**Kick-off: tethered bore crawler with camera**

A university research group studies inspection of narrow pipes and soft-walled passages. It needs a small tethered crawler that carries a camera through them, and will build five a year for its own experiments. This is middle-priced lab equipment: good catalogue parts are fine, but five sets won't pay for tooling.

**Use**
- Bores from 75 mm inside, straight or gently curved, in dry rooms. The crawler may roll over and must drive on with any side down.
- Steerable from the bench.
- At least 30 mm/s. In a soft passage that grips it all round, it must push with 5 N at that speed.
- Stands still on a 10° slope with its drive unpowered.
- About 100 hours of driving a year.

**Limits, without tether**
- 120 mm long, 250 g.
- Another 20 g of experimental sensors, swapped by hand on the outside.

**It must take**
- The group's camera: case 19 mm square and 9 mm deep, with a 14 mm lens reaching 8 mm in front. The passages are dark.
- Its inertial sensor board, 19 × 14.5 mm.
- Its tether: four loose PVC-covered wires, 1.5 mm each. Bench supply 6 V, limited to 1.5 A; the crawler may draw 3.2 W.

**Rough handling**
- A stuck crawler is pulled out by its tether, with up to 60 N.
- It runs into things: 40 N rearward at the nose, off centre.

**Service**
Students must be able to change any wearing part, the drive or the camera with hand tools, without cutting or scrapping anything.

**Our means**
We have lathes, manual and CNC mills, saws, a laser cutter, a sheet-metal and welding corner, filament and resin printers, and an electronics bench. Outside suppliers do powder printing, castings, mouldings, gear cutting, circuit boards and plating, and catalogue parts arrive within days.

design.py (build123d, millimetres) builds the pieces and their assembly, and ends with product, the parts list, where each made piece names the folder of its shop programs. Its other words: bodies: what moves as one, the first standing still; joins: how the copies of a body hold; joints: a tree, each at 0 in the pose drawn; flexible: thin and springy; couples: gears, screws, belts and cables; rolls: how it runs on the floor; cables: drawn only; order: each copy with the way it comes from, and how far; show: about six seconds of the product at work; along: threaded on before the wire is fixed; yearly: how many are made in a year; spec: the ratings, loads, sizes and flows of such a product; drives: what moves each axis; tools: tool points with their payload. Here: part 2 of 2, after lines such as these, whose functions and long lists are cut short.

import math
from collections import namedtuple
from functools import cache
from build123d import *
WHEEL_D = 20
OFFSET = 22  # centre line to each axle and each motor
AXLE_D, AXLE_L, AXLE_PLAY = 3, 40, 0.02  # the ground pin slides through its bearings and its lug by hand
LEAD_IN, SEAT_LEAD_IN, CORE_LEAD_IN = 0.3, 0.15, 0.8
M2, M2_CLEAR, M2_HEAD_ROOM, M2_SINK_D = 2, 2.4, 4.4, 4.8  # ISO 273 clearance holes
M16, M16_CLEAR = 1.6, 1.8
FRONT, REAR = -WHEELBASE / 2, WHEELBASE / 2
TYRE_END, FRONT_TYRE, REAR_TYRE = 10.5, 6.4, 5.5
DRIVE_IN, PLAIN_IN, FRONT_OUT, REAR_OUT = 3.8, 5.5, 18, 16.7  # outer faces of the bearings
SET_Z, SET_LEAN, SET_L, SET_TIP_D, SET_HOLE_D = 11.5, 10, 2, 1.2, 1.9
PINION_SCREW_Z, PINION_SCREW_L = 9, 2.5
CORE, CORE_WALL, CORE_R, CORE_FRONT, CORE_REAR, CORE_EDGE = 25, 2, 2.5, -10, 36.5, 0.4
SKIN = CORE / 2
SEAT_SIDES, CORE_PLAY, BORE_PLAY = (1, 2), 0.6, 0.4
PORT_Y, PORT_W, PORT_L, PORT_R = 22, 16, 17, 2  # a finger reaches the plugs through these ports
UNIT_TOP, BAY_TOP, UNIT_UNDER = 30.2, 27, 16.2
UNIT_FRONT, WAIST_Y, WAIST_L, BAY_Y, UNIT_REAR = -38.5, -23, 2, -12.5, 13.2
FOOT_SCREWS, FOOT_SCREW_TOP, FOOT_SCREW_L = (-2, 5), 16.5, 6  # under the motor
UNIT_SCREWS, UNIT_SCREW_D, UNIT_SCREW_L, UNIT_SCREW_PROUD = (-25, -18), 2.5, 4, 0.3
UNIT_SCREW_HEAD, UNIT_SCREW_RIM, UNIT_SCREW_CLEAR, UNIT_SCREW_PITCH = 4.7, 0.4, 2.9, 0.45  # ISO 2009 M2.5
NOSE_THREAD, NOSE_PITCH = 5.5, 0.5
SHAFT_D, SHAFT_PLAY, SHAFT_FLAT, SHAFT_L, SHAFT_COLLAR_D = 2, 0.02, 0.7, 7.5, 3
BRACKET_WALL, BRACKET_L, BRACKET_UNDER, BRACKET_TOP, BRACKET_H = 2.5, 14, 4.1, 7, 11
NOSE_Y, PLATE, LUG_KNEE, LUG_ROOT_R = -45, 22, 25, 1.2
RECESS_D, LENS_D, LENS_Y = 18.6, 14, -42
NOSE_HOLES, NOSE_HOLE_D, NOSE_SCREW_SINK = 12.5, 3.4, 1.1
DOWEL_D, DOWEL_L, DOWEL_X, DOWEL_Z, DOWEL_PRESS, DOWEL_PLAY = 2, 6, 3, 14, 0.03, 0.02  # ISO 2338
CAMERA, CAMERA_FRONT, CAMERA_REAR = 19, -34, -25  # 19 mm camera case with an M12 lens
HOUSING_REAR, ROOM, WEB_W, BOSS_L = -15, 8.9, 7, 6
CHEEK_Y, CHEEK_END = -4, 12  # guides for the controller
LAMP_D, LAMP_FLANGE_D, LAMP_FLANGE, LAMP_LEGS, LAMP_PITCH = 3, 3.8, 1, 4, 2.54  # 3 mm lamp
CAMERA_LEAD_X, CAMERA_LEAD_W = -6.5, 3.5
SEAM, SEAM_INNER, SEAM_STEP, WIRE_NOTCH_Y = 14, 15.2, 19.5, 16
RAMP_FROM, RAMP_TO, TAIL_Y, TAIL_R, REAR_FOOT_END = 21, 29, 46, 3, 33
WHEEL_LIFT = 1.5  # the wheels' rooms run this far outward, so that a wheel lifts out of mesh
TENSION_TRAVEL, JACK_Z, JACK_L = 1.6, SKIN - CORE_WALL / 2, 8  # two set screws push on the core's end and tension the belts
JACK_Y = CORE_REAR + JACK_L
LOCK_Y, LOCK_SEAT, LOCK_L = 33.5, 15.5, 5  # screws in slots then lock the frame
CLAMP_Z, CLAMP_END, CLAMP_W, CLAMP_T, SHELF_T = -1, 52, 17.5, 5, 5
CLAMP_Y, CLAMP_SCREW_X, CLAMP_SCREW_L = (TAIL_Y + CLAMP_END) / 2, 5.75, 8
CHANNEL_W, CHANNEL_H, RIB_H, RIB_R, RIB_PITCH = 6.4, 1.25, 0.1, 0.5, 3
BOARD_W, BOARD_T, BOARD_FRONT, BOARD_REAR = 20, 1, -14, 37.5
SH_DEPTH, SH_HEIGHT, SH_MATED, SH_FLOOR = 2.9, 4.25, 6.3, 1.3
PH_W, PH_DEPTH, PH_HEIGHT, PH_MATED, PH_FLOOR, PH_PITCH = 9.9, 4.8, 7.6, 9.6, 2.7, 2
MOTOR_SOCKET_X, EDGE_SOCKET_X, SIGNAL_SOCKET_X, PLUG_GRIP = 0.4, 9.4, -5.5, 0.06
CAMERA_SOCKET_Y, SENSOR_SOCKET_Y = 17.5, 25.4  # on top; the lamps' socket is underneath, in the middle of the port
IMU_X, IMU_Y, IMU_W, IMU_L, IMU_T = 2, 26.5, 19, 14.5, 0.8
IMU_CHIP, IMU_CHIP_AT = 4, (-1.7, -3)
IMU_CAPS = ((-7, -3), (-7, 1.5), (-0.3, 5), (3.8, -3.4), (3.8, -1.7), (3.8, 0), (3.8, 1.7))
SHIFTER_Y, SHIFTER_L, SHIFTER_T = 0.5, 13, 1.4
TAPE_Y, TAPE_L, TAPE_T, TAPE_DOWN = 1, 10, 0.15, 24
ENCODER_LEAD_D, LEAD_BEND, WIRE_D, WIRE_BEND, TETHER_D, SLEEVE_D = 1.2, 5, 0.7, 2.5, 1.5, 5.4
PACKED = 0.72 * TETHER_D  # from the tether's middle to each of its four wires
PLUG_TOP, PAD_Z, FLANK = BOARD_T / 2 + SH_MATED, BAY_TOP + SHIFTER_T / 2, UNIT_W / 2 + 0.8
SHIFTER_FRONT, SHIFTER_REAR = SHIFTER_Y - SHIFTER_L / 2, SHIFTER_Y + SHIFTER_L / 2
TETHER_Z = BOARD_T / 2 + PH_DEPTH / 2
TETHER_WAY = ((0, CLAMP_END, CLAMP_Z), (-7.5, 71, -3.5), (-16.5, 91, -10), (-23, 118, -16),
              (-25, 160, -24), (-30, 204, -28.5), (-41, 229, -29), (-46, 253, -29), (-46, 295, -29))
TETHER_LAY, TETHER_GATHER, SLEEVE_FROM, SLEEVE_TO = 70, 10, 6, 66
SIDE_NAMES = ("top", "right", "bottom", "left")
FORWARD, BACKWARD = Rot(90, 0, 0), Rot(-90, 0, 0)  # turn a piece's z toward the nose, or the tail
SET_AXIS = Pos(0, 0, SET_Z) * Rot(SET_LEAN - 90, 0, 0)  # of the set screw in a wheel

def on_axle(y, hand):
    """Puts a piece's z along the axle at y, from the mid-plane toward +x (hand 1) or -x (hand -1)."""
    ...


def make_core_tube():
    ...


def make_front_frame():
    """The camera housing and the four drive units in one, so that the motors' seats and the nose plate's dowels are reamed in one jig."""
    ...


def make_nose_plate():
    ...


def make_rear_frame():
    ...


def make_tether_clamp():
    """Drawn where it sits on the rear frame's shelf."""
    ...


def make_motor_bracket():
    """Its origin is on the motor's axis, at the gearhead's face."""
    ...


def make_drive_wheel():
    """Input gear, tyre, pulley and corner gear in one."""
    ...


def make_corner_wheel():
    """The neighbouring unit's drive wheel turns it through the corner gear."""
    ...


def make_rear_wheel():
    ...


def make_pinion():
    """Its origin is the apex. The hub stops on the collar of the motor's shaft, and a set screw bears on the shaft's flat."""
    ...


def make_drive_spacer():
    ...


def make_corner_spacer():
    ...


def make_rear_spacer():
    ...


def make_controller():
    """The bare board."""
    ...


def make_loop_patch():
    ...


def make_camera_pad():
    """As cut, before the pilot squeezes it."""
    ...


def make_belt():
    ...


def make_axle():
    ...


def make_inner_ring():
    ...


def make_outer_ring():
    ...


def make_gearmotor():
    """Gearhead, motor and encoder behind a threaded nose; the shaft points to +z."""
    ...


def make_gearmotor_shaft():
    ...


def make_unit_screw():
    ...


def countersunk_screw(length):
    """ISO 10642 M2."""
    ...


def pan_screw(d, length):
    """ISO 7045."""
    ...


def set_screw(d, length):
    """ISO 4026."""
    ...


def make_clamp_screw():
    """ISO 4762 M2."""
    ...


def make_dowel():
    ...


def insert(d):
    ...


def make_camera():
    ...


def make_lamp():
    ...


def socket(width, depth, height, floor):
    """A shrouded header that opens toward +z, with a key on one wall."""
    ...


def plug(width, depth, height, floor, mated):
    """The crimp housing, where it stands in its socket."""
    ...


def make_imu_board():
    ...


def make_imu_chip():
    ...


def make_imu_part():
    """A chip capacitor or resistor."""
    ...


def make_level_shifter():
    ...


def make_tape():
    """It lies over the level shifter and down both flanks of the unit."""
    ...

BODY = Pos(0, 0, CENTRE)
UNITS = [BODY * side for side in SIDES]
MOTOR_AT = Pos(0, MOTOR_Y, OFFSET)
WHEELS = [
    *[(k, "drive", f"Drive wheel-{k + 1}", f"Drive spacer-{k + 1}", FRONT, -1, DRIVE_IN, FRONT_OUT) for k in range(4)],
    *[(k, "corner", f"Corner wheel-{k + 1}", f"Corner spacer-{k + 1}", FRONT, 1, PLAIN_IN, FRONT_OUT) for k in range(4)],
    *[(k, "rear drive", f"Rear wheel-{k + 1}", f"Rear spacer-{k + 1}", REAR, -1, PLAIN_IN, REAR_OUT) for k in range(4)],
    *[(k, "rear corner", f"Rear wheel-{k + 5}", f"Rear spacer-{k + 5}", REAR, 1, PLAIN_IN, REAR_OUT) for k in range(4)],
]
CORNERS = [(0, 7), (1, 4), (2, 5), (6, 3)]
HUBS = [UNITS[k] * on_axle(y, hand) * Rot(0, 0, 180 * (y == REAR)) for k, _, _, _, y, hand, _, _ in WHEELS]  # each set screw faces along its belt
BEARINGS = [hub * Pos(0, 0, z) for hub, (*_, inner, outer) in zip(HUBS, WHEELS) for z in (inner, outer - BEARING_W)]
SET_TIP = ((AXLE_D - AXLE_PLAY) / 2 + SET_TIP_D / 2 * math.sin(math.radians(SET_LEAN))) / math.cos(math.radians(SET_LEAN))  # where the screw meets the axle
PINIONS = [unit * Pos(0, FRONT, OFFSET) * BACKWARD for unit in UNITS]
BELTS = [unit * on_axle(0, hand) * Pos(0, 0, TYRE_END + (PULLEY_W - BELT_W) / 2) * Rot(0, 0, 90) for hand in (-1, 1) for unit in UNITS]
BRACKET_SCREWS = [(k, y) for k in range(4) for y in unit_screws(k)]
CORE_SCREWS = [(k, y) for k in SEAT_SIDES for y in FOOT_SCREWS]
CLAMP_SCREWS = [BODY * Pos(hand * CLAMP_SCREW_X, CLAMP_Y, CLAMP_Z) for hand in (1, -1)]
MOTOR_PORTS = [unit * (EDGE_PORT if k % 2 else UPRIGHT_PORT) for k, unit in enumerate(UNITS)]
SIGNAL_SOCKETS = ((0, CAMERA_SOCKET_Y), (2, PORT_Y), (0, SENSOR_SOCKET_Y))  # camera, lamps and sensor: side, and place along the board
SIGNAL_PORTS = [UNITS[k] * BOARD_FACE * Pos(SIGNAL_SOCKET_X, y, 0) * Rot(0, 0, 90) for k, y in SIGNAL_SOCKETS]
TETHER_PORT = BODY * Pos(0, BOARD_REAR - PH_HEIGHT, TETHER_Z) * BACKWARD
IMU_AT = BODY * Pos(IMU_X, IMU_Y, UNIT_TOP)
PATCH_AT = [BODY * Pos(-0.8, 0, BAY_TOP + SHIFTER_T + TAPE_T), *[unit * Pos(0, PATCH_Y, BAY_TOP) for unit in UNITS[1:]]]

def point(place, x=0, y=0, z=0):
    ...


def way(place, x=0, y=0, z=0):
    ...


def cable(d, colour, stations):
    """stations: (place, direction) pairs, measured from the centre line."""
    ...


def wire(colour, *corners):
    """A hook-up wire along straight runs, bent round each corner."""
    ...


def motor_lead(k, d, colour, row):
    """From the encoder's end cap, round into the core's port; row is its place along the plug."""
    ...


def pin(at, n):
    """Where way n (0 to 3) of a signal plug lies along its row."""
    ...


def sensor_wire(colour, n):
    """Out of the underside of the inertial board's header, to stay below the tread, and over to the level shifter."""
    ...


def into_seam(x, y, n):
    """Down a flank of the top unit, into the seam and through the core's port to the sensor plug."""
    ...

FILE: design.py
def supply_wire(colour, n):
    start, x, y = 1.2 + n * 0.9, -FLANK - n * 0.8, SEAM + n * 0.7
    return wire(colour, (start, SHIFTER_REAR, PAD_Z), (start, y - 2, PAD_Z), (x, y, PAD_Z + 0.5), *into_seam(x, y, n))


def bus_wire(colour, n):
    start, front, x, y = n * 2 - 5.5, SHIFTER_FRONT - 3.6 + n * 0.8, FLANK + 0.8 - n * 0.8, SEAM + n * 0.7
    return wire(colour, (start, SHIFTER_FRONT, PAD_Z), (start, front, PAD_Z), (x, front, PAD_Z), (x, y, TAPE_DOWN + 0.5), *into_seam(x, y, n + 2))


def camera_wire(colour, n):
    """Its slack rises out of the housing and drops back in at the gap; from there it runs through the core, above the controller."""
    x, end, high = CAMERA_LEAD_X + (n - 1) * 0.8, pin(CAMERA_SOCKET_Y, n), PLUG_TOP + WIRE_BEND
    return wire(colour, (x, CAMERA_REAR, 6), (x, CAMERA_REAR + 3, 6), (x - 0.3, CAMERA_REAR + 3, SKIN + 1.2), (x - 1.2, CORE_FRONT - 3.5, SKIN + (3.5, 2.5, 1.5)[n]),
                (x, CORE_FRONT - 2, high - 1.5), (x, CHEEK_END - 4, high - 1.5), (x, CHEEK_END, high), (SIGNAL_SOCKET_X, end, high), (SIGNAL_SOCKET_X, end, PLUG_TOP))


def lamp_wire(colour, n):
    """From a lamp's leg along its slot, inward behind the camera, and through the core under the controller."""
    hand, leg = 1 if n > 1 else -1, (1 - 2 * (n % 2)) * LAMP_PITCH / 2
    x, lane, end, low = -SIGNAL_SOCKET_X, -SIGNAL_SOCKET_X + (n - 1.5) * 0.8, pin(PORT_Y, n), -PLUG_TOP - WIRE_BEND
    turn = CAMERA_REAR + 2.5
    return wire(colour, (hand * NOSE_HOLES, UNIT_FRONT + LAMP_FLANGE + LAMP_LEGS, leg), (hand * NOSE_HOLES, turn, leg), (hand * (ROOM - 2), turn + 1, leg), (lane, HOUSING_REAR - 2, low + 4),
                (lane, CHEEK_END - 4, low + 2), (lane, CHEEK_END + 2, low), (x, end, low), (x, end, -PLUG_TOP))


TETHER_LINE = Spline(*TETHER_WAY, tangents=((0, 1, 0), (0, 1, 0)), tangent_scalars=(1, 1))


def strand(n, run):
    """Where wire n lies, run mm behind the clamp: gathered from the clamp's row, packed in the sleeve, then loosely twisted. The video wire lies on the sleeve."""
    share = run / TETHER_LINE.length
    along = TETHER_LINE.tangent_at(share)
    right = along.cross(Vector(0, 0, 1)).normalized()
    loose = min(max(run - SLEEVE_TO, 0) / 15, 1)
    turn = math.radians(225 - 90 * (0, 1, 3, 2)[n] - 360 * max(run - SLEEVE_TO, 0) / TETHER_LAY)
    r = PACKED + loose * 0.6 * TETHER_D
    lift = (n == 3) * min(run / SLEEVE_FROM / 2, 1) * (1 - loose) * (SLEEVE_D / 2 + 0.6 + 0.5 * math.cos(run / 2.2))
    lane, packed, gather = (n - 1.5) * CHANNEL_W / 4, r * math.cos(turn), math.radians(90 * min(run / TETHER_GATHER, 1))
    aside, above = packed + (lane - packed) * math.cos(gather), r * math.sin(turn) * math.sin(gather) + lift
    return TETHER_LINE.position_at(share) + right * aside + right.cross(along) * above


def tether_wire(colour, n):
    """A slack bend lies between the plug and the clamp."""
    runs, start = range(7, int(TETHER_LINE.length) - 1, 7), Vector((n - 1.5) * PH_PITCH, BOARD_REAR - PH_HEIGHT + PH_MATED, TETHER_Z)
    gripped = strand(n, 0)
    return cable(TETHER_D, colour, [(start, (0, 1, 0)), (gripped - (0, CLAMP_END - TAIL_Y - CORE_LEAD_IN, 0), (0, 1, 0)), (gripped, (0, 1, 0)),
                                    *[(strand(n, run), strand(n, run + 1) - strand(n, run - 1)) for run in runs]])


CABLES = [
    *[motor_lead(k, *core) for k in range(4) for core in ((WIRE_D, "red", -2.5), (WIRE_D, "black", -1.5), (ENCODER_LEAD_D, "grey", 1))],
    *[sensor_wire(colour, n) for n, colour in enumerate(("blue", "orange", "white", "black"))],
    *[supply_wire(colour, n) for n, colour in enumerate(("orange", "black"))],
    *[bus_wire(colour, n) for n, colour in enumerate(("blue", "yellow"))],
    *[camera_wire(colour, n) for n, colour in enumerate(("#d8405c", "#d8405c", "black"))],
    *[lamp_wire(colour, n) for n, colour in enumerate(("#d8405c", "black", "#d8405c", "black"))],
    *[tether_wire(colour, n) for n, colour in enumerate(("#c82840", "black", "white", "#c82840"))],
    cable(SLEEVE_D, "black", [(TETHER_LINE.position_at(run / TETHER_LINE.length), TETHER_LINE.tangent_at(run / TETHER_LINE.length)) for run in range(SLEEVE_FROM, SLEEVE_TO + 1, 15)]),
]

# ---------------------------------------------------------------- Product
WHITE = "#f1f1e8 plastic"
NYLON = {"material": "PA12", "finish": WHITE}
RESIN = {"material": "resin", "finish": WHITE}  # holds the wheels' fine teeth and serrations
GEARMOTOR = "DC gear motor 8 mm, 6 V 0.21 A, 256:1, with two-channel encoder"
BEARING = "ball bearing MR63ZZ 3x6x2.5"
IMU = "inertial sensor breakout board 3.3 V, I2C"
IMU_PARTS = ["IMU chip-1", *[f"IMU part-{n + 1}" for n in range(len(IMU_CAPS))]]
FROM_NOSE, FROM_TAIL, FROM_TOP = [0, -1, 0], [0, 1, 0], [0, 0, 1]


def thread(male, d, pitch, start, end):
    return {"male": male, "d": d, "pitch": pitch, "from": list(start), "to": list(end)}


def put(copies, comes_from=None, travel=0, **more):
    return {"put": [copies] if isinstance(copies, str) else copies, **({"from": comes_from, "travel": travel} if comes_from else {}), **more}


def wheel_name(i):
    return f"{SIDE_NAMES[WHEELS[i][0]]} {WHEELS[i][1]} wheel"


def socket_name(k):
    return f"{'Motor edge socket' if k % 2 else 'Motor socket'}-{k // 2 + 1}"


def axle_name(i):
    return f"Axle-{WHEELS[i][0] + (1 if WHEELS[i][4] == FRONT else 5)}"


def wheel_group(i):
    """The spacer's thread is lined up with the hole in the pulley."""
    return {"group": wheel_name(i), "steps": [
        put(WHEELS[i][2]),
        put([f"Outer ring-{2 * i + 1}", f"Inner ring-{2 * i + 1}"], way(HUBS[i], z=-1), 6),
        put(WHEELS[i][3], way(HUBS[i], z=1), 15),
        put([f"Outer ring-{2 * i + 2}", f"Inner ring-{2 * i + 2}"], way(HUBS[i], z=1), 6)]}


def belt_group(i):
    """The limp, endless belt is opened out and dropped over the flanges of its two wheels while they are still off the robot."""
    return {"group": f"belt {i + 1}", "steps": [
        wheel_group(i), wheel_group(i + 8), put(["@" + wheel_name(i), "@" + wheel_name(i + 8)]), put(f"Belt-{i + 1}", in_place="opened")]}


def drive_side(k):
    """A unit's drive and rear wheel come in with their belt, and both axles go through them into the lugs."""
    return [belt_group(k), put(f"@belt {k + 1}", path=[way(UNITS[k], x=-2.1), way(UNITS[k], z=25)]), put([axle_name(k), axle_name(k + 8)], way(UNITS[k], x=-1), 45)]


def corner_side(k):
    """With the axles drawn back flush with the lugs, the other two wheels come into mesh; then the axles go home."""
    back = way(UNITS[k], x=PLAIN_IN - AXLE_L / 2 - LEAD_IN)
    path = [way(UNITS[k], x=0.5, z=WHEEL_LIFT + 0.5), way(UNITS[k], x=0.7), way(UNITS[k], z=25)]
    return [belt_group(k + 4), put(f"@belt {k + 5}", path=path, aside={axle_name(k): back, axle_name(k + 8): back})]


def motor_group(k):
    return {"group": f"{SIDE_NAMES[k]} drive", "steps": [
        put(f"Motor bracket-{k + 1}"),
        put([f"Gearmotor-{k + 1}", f"Gearmotor shaft-{k + 1}"], FROM_TAIL, 25),
        put(f"Pinion-{k + 1}", FROM_NOSE, 8),
        put(f"Pinion screw-{k + 1}", way(PINIONS[k], x=1), 6)]}


OUT = [way(unit, z=1) for unit in UNITS]
ORDER = [
    put("Front frame-1"),
    put(["Nose insert-1", "Nose insert-2", "Dowel-1", "Dowel-2"], FROM_NOSE, 6),
    put("Core tube-1", FROM_TAIL, 30),
    *[put(f"Foot screw-{n + 1}", OUT[k], 25) for n, (k, _) in enumerate(CORE_SCREWS)],
    {"group": "controller", "steps": [
        put("Controller-1"),
        put([socket_name(0), socket_name(1), "Signal socket-1", "Signal socket-3", "Tether socket-1"], FROM_TOP, 8),
        put([socket_name(2), socket_name(3), "Signal socket-2"], OUT[2], 8)]},
    put("@controller", FROM_TAIL, 55),
    # Motors, lamps and camera come with their leads and plugs on; each plug goes in first and is mated afterwards, through a port in the core.
    *[step for k in range(4) for step in (motor_group(k), put(f"@{SIDE_NAMES[k]} drive", FROM_NOSE, 55))],
    *[put(f"Unit screw-{n + 1}", OUT[k], 8) for n, (k, _) in enumerate(BRACKET_SCREWS)],
    put(["Lamp-1", "Lamp-2"], FROM_NOSE, 8),
    put("Camera-1", FROM_NOSE, 20),
    put("Camera pad-1", FROM_NOSE, 15),
    put("Nose plate-1", FROM_NOSE, 15),
    put(["Nose screw-1", "Nose screw-2"], FROM_NOSE, 12),
    # The level shifter and the inertial board are soldered to their lead on the bench.
    put("Level shifter-1", FROM_TOP, 8),
    put("Tape-1", FROM_TOP, 10),
    *[put(f"Signal plug-{n + 1}", OUT[k], 30) for n, (k, _) in enumerate(SIGNAL_SOCKETS)],
    *[put(f"Motor plug-{k + 1}", OUT[k], 30) for k in range(4)],
    {"group": "tail", "steps": [put("Rear frame-1"), put(["Tension insert-1", "Tension insert-2"], FROM_TAIL, 8), put(["Clamp insert-1", "Clamp insert-2"], FROM_TOP, 6)]},
    put("@tail", FROM_TAIL, 30),
    put("Tether plug-1", FROM_TAIL, 25),
    put("Tether clamp-1", FROM_TAIL, 10),
    put(["Clamp screw-1", "Clamp screw-2"], FROM_TOP, 12),
    *[step for k in range(4) for step in drive_side(k)],
    *[step for k in range(4) for step in corner_side(k)],
    # Each wheel is held against its boss while its spacer is locked. To change a belt or a wheel, these screws are slackened and the axles slide out by hand.
    *[put(f"Wheel screw-{i + 1}", way(hub * SET_AXIS, z=1), 8) for i, hub in enumerate(HUBS)],
    put(["Tension screw-1", "Tension screw-2"], FROM_TAIL, 12),
    *[put(f"Lock screw-{n + 1}", OUT[k], 25) for n, k in enumerate(SEAT_SIDES)],
    put(["IMU board-1", *IMU_PARTS], FROM_TOP, 8),
    *[put(f"Loop patch-{k + 1}", OUT[k], 8) for k in range(4)],
]


def crawl(turn):
    return {wheel_name(0): turn, wheel_name(1): turn, "roll": round(math.radians(turn) * WHEEL_D / 2, 1)}


product = {
    "name": "Four-sided tethered bore crawler",
    "yearly": 5,
    "pieces": {
        "Core tube": {"folder": "core_tube", "material": "aluminium 6061-T6", "finish": "aluminium"},
        "Front frame": {"folder": "front_frame", **NYLON},
        "Nose plate": {"folder": "nose_plate", **NYLON},
        "Rear frame": {"folder": "rear_frame", **NYLON},
        "Tether clamp": {"folder": "tether_clamp", **NYLON},
        "Drive wheel": {"folder": "drive_wheel", **RESIN},
        "Corner wheel": {"folder": "corner_wheel", **RESIN},
        "Rear wheel": {"folder": "rear_wheel", **RESIN},
        "Pinion": {"folder": "pinion", "material": "brass C360", "finish": "brass"},
        "Motor bracket": {"folder": "motor_bracket", "material": "aluminium 7075-T6", "finish": "aluminium",
                          "threads": [thread(False, NOSE_THREAD, NOSE_PITCH, (0, 0, 0), (0, -BRACKET_WALL, 0))]},
        "Drive spacer": {"folder": "drive_spacer", "material": "aluminium 7075-T6", "finish": "aluminium"},
        "Corner spacer": {"folder": "corner_spacer", "material": "aluminium 7075-T6", "finish": "aluminium"},
        "Rear spacer": {"folder": "rear_spacer", "material": "aluminium 7075-T6", "finish": "aluminium"},
        "Controller": {"folder": "controller", "material": "FR4", "finish": "green plastic"},
        "Loop patch": {"folder": "loop_patch", "material": "felt", "finish": "black felt"},
        "Camera pad": {"folder": "camera_pad", "material": "foam", "finish": "black foam"},
        "Belt": {"bought": "timing belt 204-2GT-3", "material": "rubber CR", "finish": "black rubber", "grams": 0.9},
        "Axle": {"bought": "hardened and ground pin 2.98 x 40", "material": "stainless steel 420", "finish": "steel", "grams": 2.2},
        "Inner ring": {"bought": BEARING, "material": "bearing steel 100Cr6", "finish": "steel", "grams": 0.08},
        "Outer ring": {"bought": BEARING, "material": "bearing steel 100Cr6", "finish": "steel", "grams": 0.2},
        "Gearmotor": {"bought": GEARMOTOR, "material": "stainless steel 304", "finish": "steel", "grams": 8.8,
                      "threads": [thread(True, NOSE_THREAD, NOSE_PITCH, (0, 0, 0), (0, 0, BRACKET_WALL))]},
        "Gearmotor shaft": {"bought": GEARMOTOR, "material": "stainless steel 420", "finish": "steel", "grams": 0.3},
        "Unit screw": {"bought": "slotted countersunk screw ISO 2009 M2.5x4", "material": "stainless steel 304", "finish": "steel", "grams": 0.2,
                       "threads": [thread(True, UNIT_SCREW_D, UNIT_SCREW_PITCH, (0, 0, -1.5), (0, 0, -UNIT_SCREW_L))]},
        "Foot screw": {"bought": "ISO10642 M2x6"},
        "Pinion screw": {"bought": "ISO4026 M2x2.5"},
        "Wheel screw": {"bought": "ISO4026 M1.6x2"},
        "Clamp screw": {"bought": "ISO4762 M2x8"},
        "Dowel": {"bought": "ISO2338 2x6"},
        "Tension screw": {"bought": "ISO4026 M2x8"},
        "Lock screw": {"bought": "ISO7045 M2x5"},
        "Nose screw": {"bought": "ISO7045 M1.6x8"},
        "Nose insert": {"bought": "INSERT M1.6x3"},
        "Clamp insert": {"bought": "INSERT M2x3"},
        "Tension insert": {"bought": "INSERT M2x3"},
        "Camera": {"bought": "video camera 19 x 19 mm with M12 lens, 5 to 12 V 0.6 W", "material": "ABS", "finish": "black plastic", "grams": 6},
        "Lamp": {"bought": "LED 3", "finish": "clear"},
        "Motor socket": {"bought": "JST SH socket BM06B-SRSS-TB, 1 A", "material": "PA6", "finish": "#e8dfc4 plastic", "grams": 0.1},
        "Motor edge socket": {"bought": "JST SH socket SM06B-SRSS-TB, 1 A", "material": "PA6", "finish": "#e8dfc4 plastic", "grams": 0.1},
        "Motor plug": {"bought": "JST SH plug SHR-06V-S, 1 A", "material": "PA6", "finish": "white plastic", "grams": 0.08},
        "Signal socket": {"bought": "JST SH socket BM04B-SRSS-TB, 1 A", "material": "PA6", "finish": "#e8dfc4 plastic", "grams": 0.08},
        "Signal plug": {"bought": "JST SH plug SHR-04V-S, 1 A", "material": "PA6", "finish": "white plastic", "grams": 0.06},
        "Tether socket": {"bought": "JST PH socket S4B-PH-K-S, 2 A", "material": "PA6", "finish": "#e8dfc4 plastic", "grams": 0.3},
        "Tether plug": {"bought": "JST PH plug PHR-4, 2 A", "material": "PA6", "finish": "white plastic", "grams": 0.25},
        "IMU board": {"bought": IMU, "material": "FR4", "finish": "#c01828 plastic", "grams": 0.5},
        "IMU chip": {"bought": IMU, "material": "bakelite", "finish": "black plastic", "grams": 0.04},
        "IMU part": {"bought": IMU, "material": "nickel silver", "finish": "steel", "grams": 0.01},
        "Level shifter": {"bought": "I2C level shifter module 5 V to 3.3 V with regulator", "material": "FR4", "finish": "#d8d2bc plastic", "grams": 0.5},
        "Tape": {"bought": "polyimide tape 10 mm", "material": "PET", "finish": "#f07818 plastic", "grams": 0.04, "flexible": True},
    },
    "bodies": {
        "frame": ["Front frame-1"],
        **{f"{name} motor": [f"Gearmotor shaft-{k + 1}", f"Pinion-{k + 1}", f"Pinion screw-{k + 1}"] for k, name in enumerate(SIDE_NAMES)},
        **{wheel_name(i): [wheel[2], f"Outer ring-{2 * i + 1}", f"Outer ring-{2 * i + 2}"] for i, wheel in enumerate(WHEELS)},
    },
    # Every screw, and each gearmotor's nose thread, goes in with medium thread locker, which is not listed as a join
    "joins": [
        *[[f"Outer ring-{n + 1}", WHEELS[n // 2][2], "glue"] for n in range(32)],
        *[[f"Dowel-{n}", "Front frame-1", "press"] for n in (1, 2)],
        # The inserts are knurled and melted in
        *[[f"{piece} insert-{n}", host, "press"] for piece, host in (("Nose", "Front frame-1"), ("Clamp", "Rear frame-1"), ("Tension", "Rear frame-1")) for n in (1, 2)],
        *[[copy, "Controller-1", "solder"] for copy in (*map(socket_name, range(4)), "Signal socket-1", "Signal socket-2", "Signal socket-3", "Tether socket-1")],
        *[[f"Motor plug-{k + 1}", socket_name(k), "press"] for k in range(4)],
        *[[f"Signal plug-{n}", f"Signal socket-{n}", "press"] for n in (1, 2, 3)],
        ["Tether plug-1", "Tether socket-1", "press"],
        ["IMU board-1", "Rear frame-1", "glue"],  # by double-sided tape, and peeled off before the rear frame is drawn
        *[[copy, "IMU board-1", "solder"] for copy in IMU_PARTS],
        ["Tape-1", "Front frame-1", "glue"],
        ["Level shifter-1", "Tape-1", "glue"],
        *[[f"Loop patch-{k + 1}", "Front frame-1" if k else "Tape-1", "glue"] for k in range(4)],
    ],
    "joints": [
        *[{"name": f"{name} motor", "type": "hinge", "on": "frame", "moves": f"{name} motor", "at": point(unit * MOTOR_AT), "axis": FROM_NOSE} for name, unit in zip(SIDE_NAMES, UNITS)],
        *[{"name": wheel_name(i), "type": "hinge", "on": "frame", "moves": wheel_name(i), "at": point(HUBS[i], z=TYRE_END), "axis": way(UNITS[wheel[0]], x=-1)} for i, wheel in enumerate(WHEELS)],
    ],
    "couples": [
        *[{"follows": f"{SIDE_NAMES[k]} motor", "drive": wheel_name(k), "ratio": 1, "between": [f"Pinion-{k + 1}", WHEELS[k][2]]} for k in range(4)],
        *[{"follows": wheel_name(mate), "drive": wheel_name(lead), "ratio": 1, "between": [WHEELS[mate][2], WHEELS[lead][2]]} for lead, mate in CORNERS],
        *[{"follows": wheel_name(i + 8), "drive": wheel_name(i), "between": [WHEELS[i + 8][2], WHEELS[i][2]], "belt": f"Belt-{i + 1}"} for i in range(8)],
    ],
    # The choked current limit, 0.074 A on average at stall, gives 0.06 N m at the gearhead and 0.05 at the wheel; the speed is that at the working 0.02 N m, 36 mm/s.
    "drives": [{"joint": wheel_name(lead), "by": [f"Gearmotor-{k + 1}", f"Gearmotor shaft-{k + 1}"], "rated": 0.04, "peak": 0.05, "speed": 208} for k, (lead, _) in enumerate(CORNERS)],
    "tools": [{"on": "Camera-1", "at": point(BODY, y=LENS_Y), "payload_kg": 0.02}],
    "rolls": {"along": FROM_NOSE, "wheels": [[wheel_name(i), WHEELS[i][2]] for i in range(2, 16, 4)]},
    # Rails:
    #   6 V, 1.5 A from a bench supply by the tether's red and black wires. The stop button latches on that supply and cuts this rail; the robot has no other.
    #   VM, 6 V, behind the controller's 0.63 A fast fuse, reverse-polarity transistor and clamp diode: H-bridges 0.3 A at most, camera 0.1 A, lamps 0.04 A, regulator 0.07 A.
    #   5 V, 0.5 A from the regulator: microcontroller, encoders, level shifter.
    #   3.3 V, 0.1 A from the level shifter: inertial sensor.
    # Loads and inputs:
    #   Top and right motors: H-bridge U2 and a 2.2 mH choke each, 0.074 A at the limit; red and black leads to J2 and J3 (1 A).
    #   Bottom and left motors: H-bridge U3, likewise; red and black leads to J4 and J5.
    #   Encoders: two microcontroller inputs each; the grey four-core lead in the motor's plug.
    #   Inertial sensor: I2C; four wires to the level shifter, four from there to J8.
    #   Camera: supply, video and ground wires to J6; the video leaves by the tether's second red wire.
    #   Lamps: transistor Q1 and 180 ohms each, 16 mA; two wires each to J7.
    #   Commands: one-wire serial line, the tether's white wire, to J1 (2 A).
    "cables": CABLES,
    "order": ORDER,
    "show": [
        {"light": True, "seconds": 0.5},
        {"move": crawl(540), "seconds": 3, "steady": True},
        {"move": crawl(0), "seconds": 3, "steady": True},
    ],
    "spec": {"grams": 210, "volts": 6, "watts": 3.2,
             "loads": [{"on": "Tether clamp-1", "newtons": 60, "way": FROM_TAIL, "at": point(BODY, y=CLAMP_Y, z=CLAMP_Z + CHANNEL_H / 2)},  # tugged free by the tether
                       {"on": "Nose plate-1", "newtons": 40, "way": FROM_TAIL, "at": point(BODY, y=NOSE_Y, z=OFFSET)}]},  # a knock on a lug
}

if __name__ == "__main__":
    foot_screw, lock_screw, nose_screw = countersunk_screw(FOOT_SCREW_L), pan_screw(M2, LOCK_L), pan_screw(M16, 8)
    tension_screw, pinion_screw, wheel_screw = set_screw(M2, JACK_L), set_screw(M2, PINION_SCREW_L), set_screw(M16, SET_L)
    nose_insert, m2_insert = insert(M16), insert(M2)
    SH, PH = (SH_DEPTH, SH_HEIGHT, SH_FLOOR), (PH_W, PH_DEPTH, PH_HEIGHT, PH_FLOOR)
    motor_socket, motor_plug, signal_socket, signal_plug = socket(8, *SH), plug(8, *SH, SH_MATED), socket(6, *SH), plug(6, *SH, SH_MATED)
    assembly = Compound(children=[
        BODY * make_core_tube(),  # Core tube-1
        BODY * make_front_frame(),  # Front frame-1
        BODY * make_nose_plate(),  # Nose plate-1
        BODY * make_rear_frame(),  # Rear frame-1
        *[unit * MOTOR_AT * make_motor_bracket() for unit in UNITS],  # Motor bracket
        *[unit * MOTOR_AT * FORWARD * make_gearmotor() for unit in UNITS],  # Gearmotor
        *[unit * MOTOR_AT * FORWARD * make_gearmotor_shaft() for unit in UNITS],  # Gearmotor shaft
        *[place * make_pinion() for place in PINIONS],  # Pinion
        *[place * Pos(SHAFT_FLAT + PINION_SCREW_L, 0, PINION_SCREW_Z) * Rot(0, 90, 0) * pinion_screw for place in PINIONS],  # Pinion screw
        *[hub * make_drive_wheel() for hub in HUBS[:4]],  # Drive wheel
        *[hub * make_corner_wheel() for hub in HUBS[4:8]],  # Corner wheel
        *[hub * make_rear_wheel() for hub in HUBS[8:]],  # Rear wheel
        *[hub * make_drive_spacer() for hub in HUBS[:4]],  # Drive spacer
        *[hub * make_corner_spacer() for hub in HUBS[4:8]],  # Corner spacer
        *[hub * make_rear_spacer() for hub in HUBS[8:]],  # Rear spacer
        *[hub * SET_AXIS * Pos(0, 0, SET_TIP + SET_L) * wheel_screw for hub in HUBS],  # Wheel screw
        *[place * make_inner_ring() for place in BEARINGS],  # Inner ring
        *[place * make_outer_ring() for place in BEARINGS],  # Outer ring
        *[unit * on_axle(y, 1) * Pos(0, 0, -AXLE_L / 2) * make_axle() for y in (FRONT, REAR) for unit in UNITS],  # Axle
        *[place * make_belt() for place in BELTS],  # Belt
        *[UNITS[k] * Pos(0, y, UNIT_TOP + UNIT_SCREW_PROUD) * Rot(0, 0, 25) * make_unit_screw() for k, y in BRACKET_SCREWS],  # Unit screw
        *[UNITS[k] * Pos(0, y, FOOT_SCREW_TOP) * foot_screw for k, y in CORE_SCREWS],  # Foot screw
        *[unit * Pos(0, JACK_Y, JACK_Z) * BACKWARD * tension_screw for unit in UNITS[::2]],  # Tension screw
        *[unit * Pos(0, JACK_Y, JACK_Z) * BACKWARD * m2_insert for unit in UNITS[::2]],  # Tension insert
        *[UNITS[k] * Pos(0, LOCK_Y, LOCK_SEAT) * lock_screw for k in SEAT_SIDES],  # Lock screw
        *[unit * Pos(0, NOSE_Y + NOSE_SCREW_SINK, NOSE_HOLES) * FORWARD * nose_screw for unit in UNITS[::2]],  # Nose screw
        *[unit * Pos(0, UNIT_FRONT, NOSE_HOLES) * FORWARD * nose_insert for unit in UNITS[::2]],  # Nose insert
        *[unit * Pos(DOWEL_X, UNIT_FRONT + DOWEL_L / 2, DOWEL_Z) * FORWARD * make_dowel() for unit in UNITS[::2]],  # Dowel
        BODY * make_camera(),  # Camera-1
        BODY * Pos(0, CAMERA_FRONT, 0) * FORWARD * make_camera_pad(),  # Camera pad-1
        *[unit * Pos(0, UNIT_FRONT + LAMP_FLANGE, NOSE_HOLES) * FORWARD * make_lamp() for unit in UNITS[1::2]],  # Lamp
        BODY * Pos(0, 0, -BOARD_T / 2) * make_controller(),  # Controller-1
        *[port * motor_socket for port in MOTOR_PORTS[::2]],  # Motor socket
        *[port * motor_socket for port in MOTOR_PORTS[1::2]],  # Motor edge socket
        *[port * motor_plug for port in MOTOR_PORTS],  # Motor plug
        *[port * signal_socket for port in SIGNAL_PORTS],  # Signal socket
        *[port * signal_plug for port in SIGNAL_PORTS],  # Signal plug
        TETHER_PORT * socket(*PH),  # Tether socket-1
        TETHER_PORT * plug(*PH, PH_MATED),  # Tether plug-1
        BODY * make_tether_clamp(),  # Tether clamp-1
        *[place * m2_insert for place in CLAMP_SCREWS],  # Clamp insert
        *[place * Pos(0, 0, CLAMP_T) * make_clamp_screw() for place in CLAMP_SCREWS],  # Clamp screw
        IMU_AT * make_imu_board(),  # IMU board-1
        IMU_AT * Pos(*IMU_CHIP_AT, IMU_T) * make_imu_chip(),  # IMU chip-1
        *[IMU_AT * Pos(*at, IMU_T) * make_imu_part() for at in IMU_CAPS],  # IMU part
        BODY * Pos(0, SHIFTER_Y, BAY_TOP) * make_level_shifter(),  # Level shifter-1
        BODY * Pos(0, TAPE_Y, BAY_TOP) * make_tape(),  # Tape-1
        *[place * make_loop_patch() for place in PATCH_AT],  # Loop patch
    ])
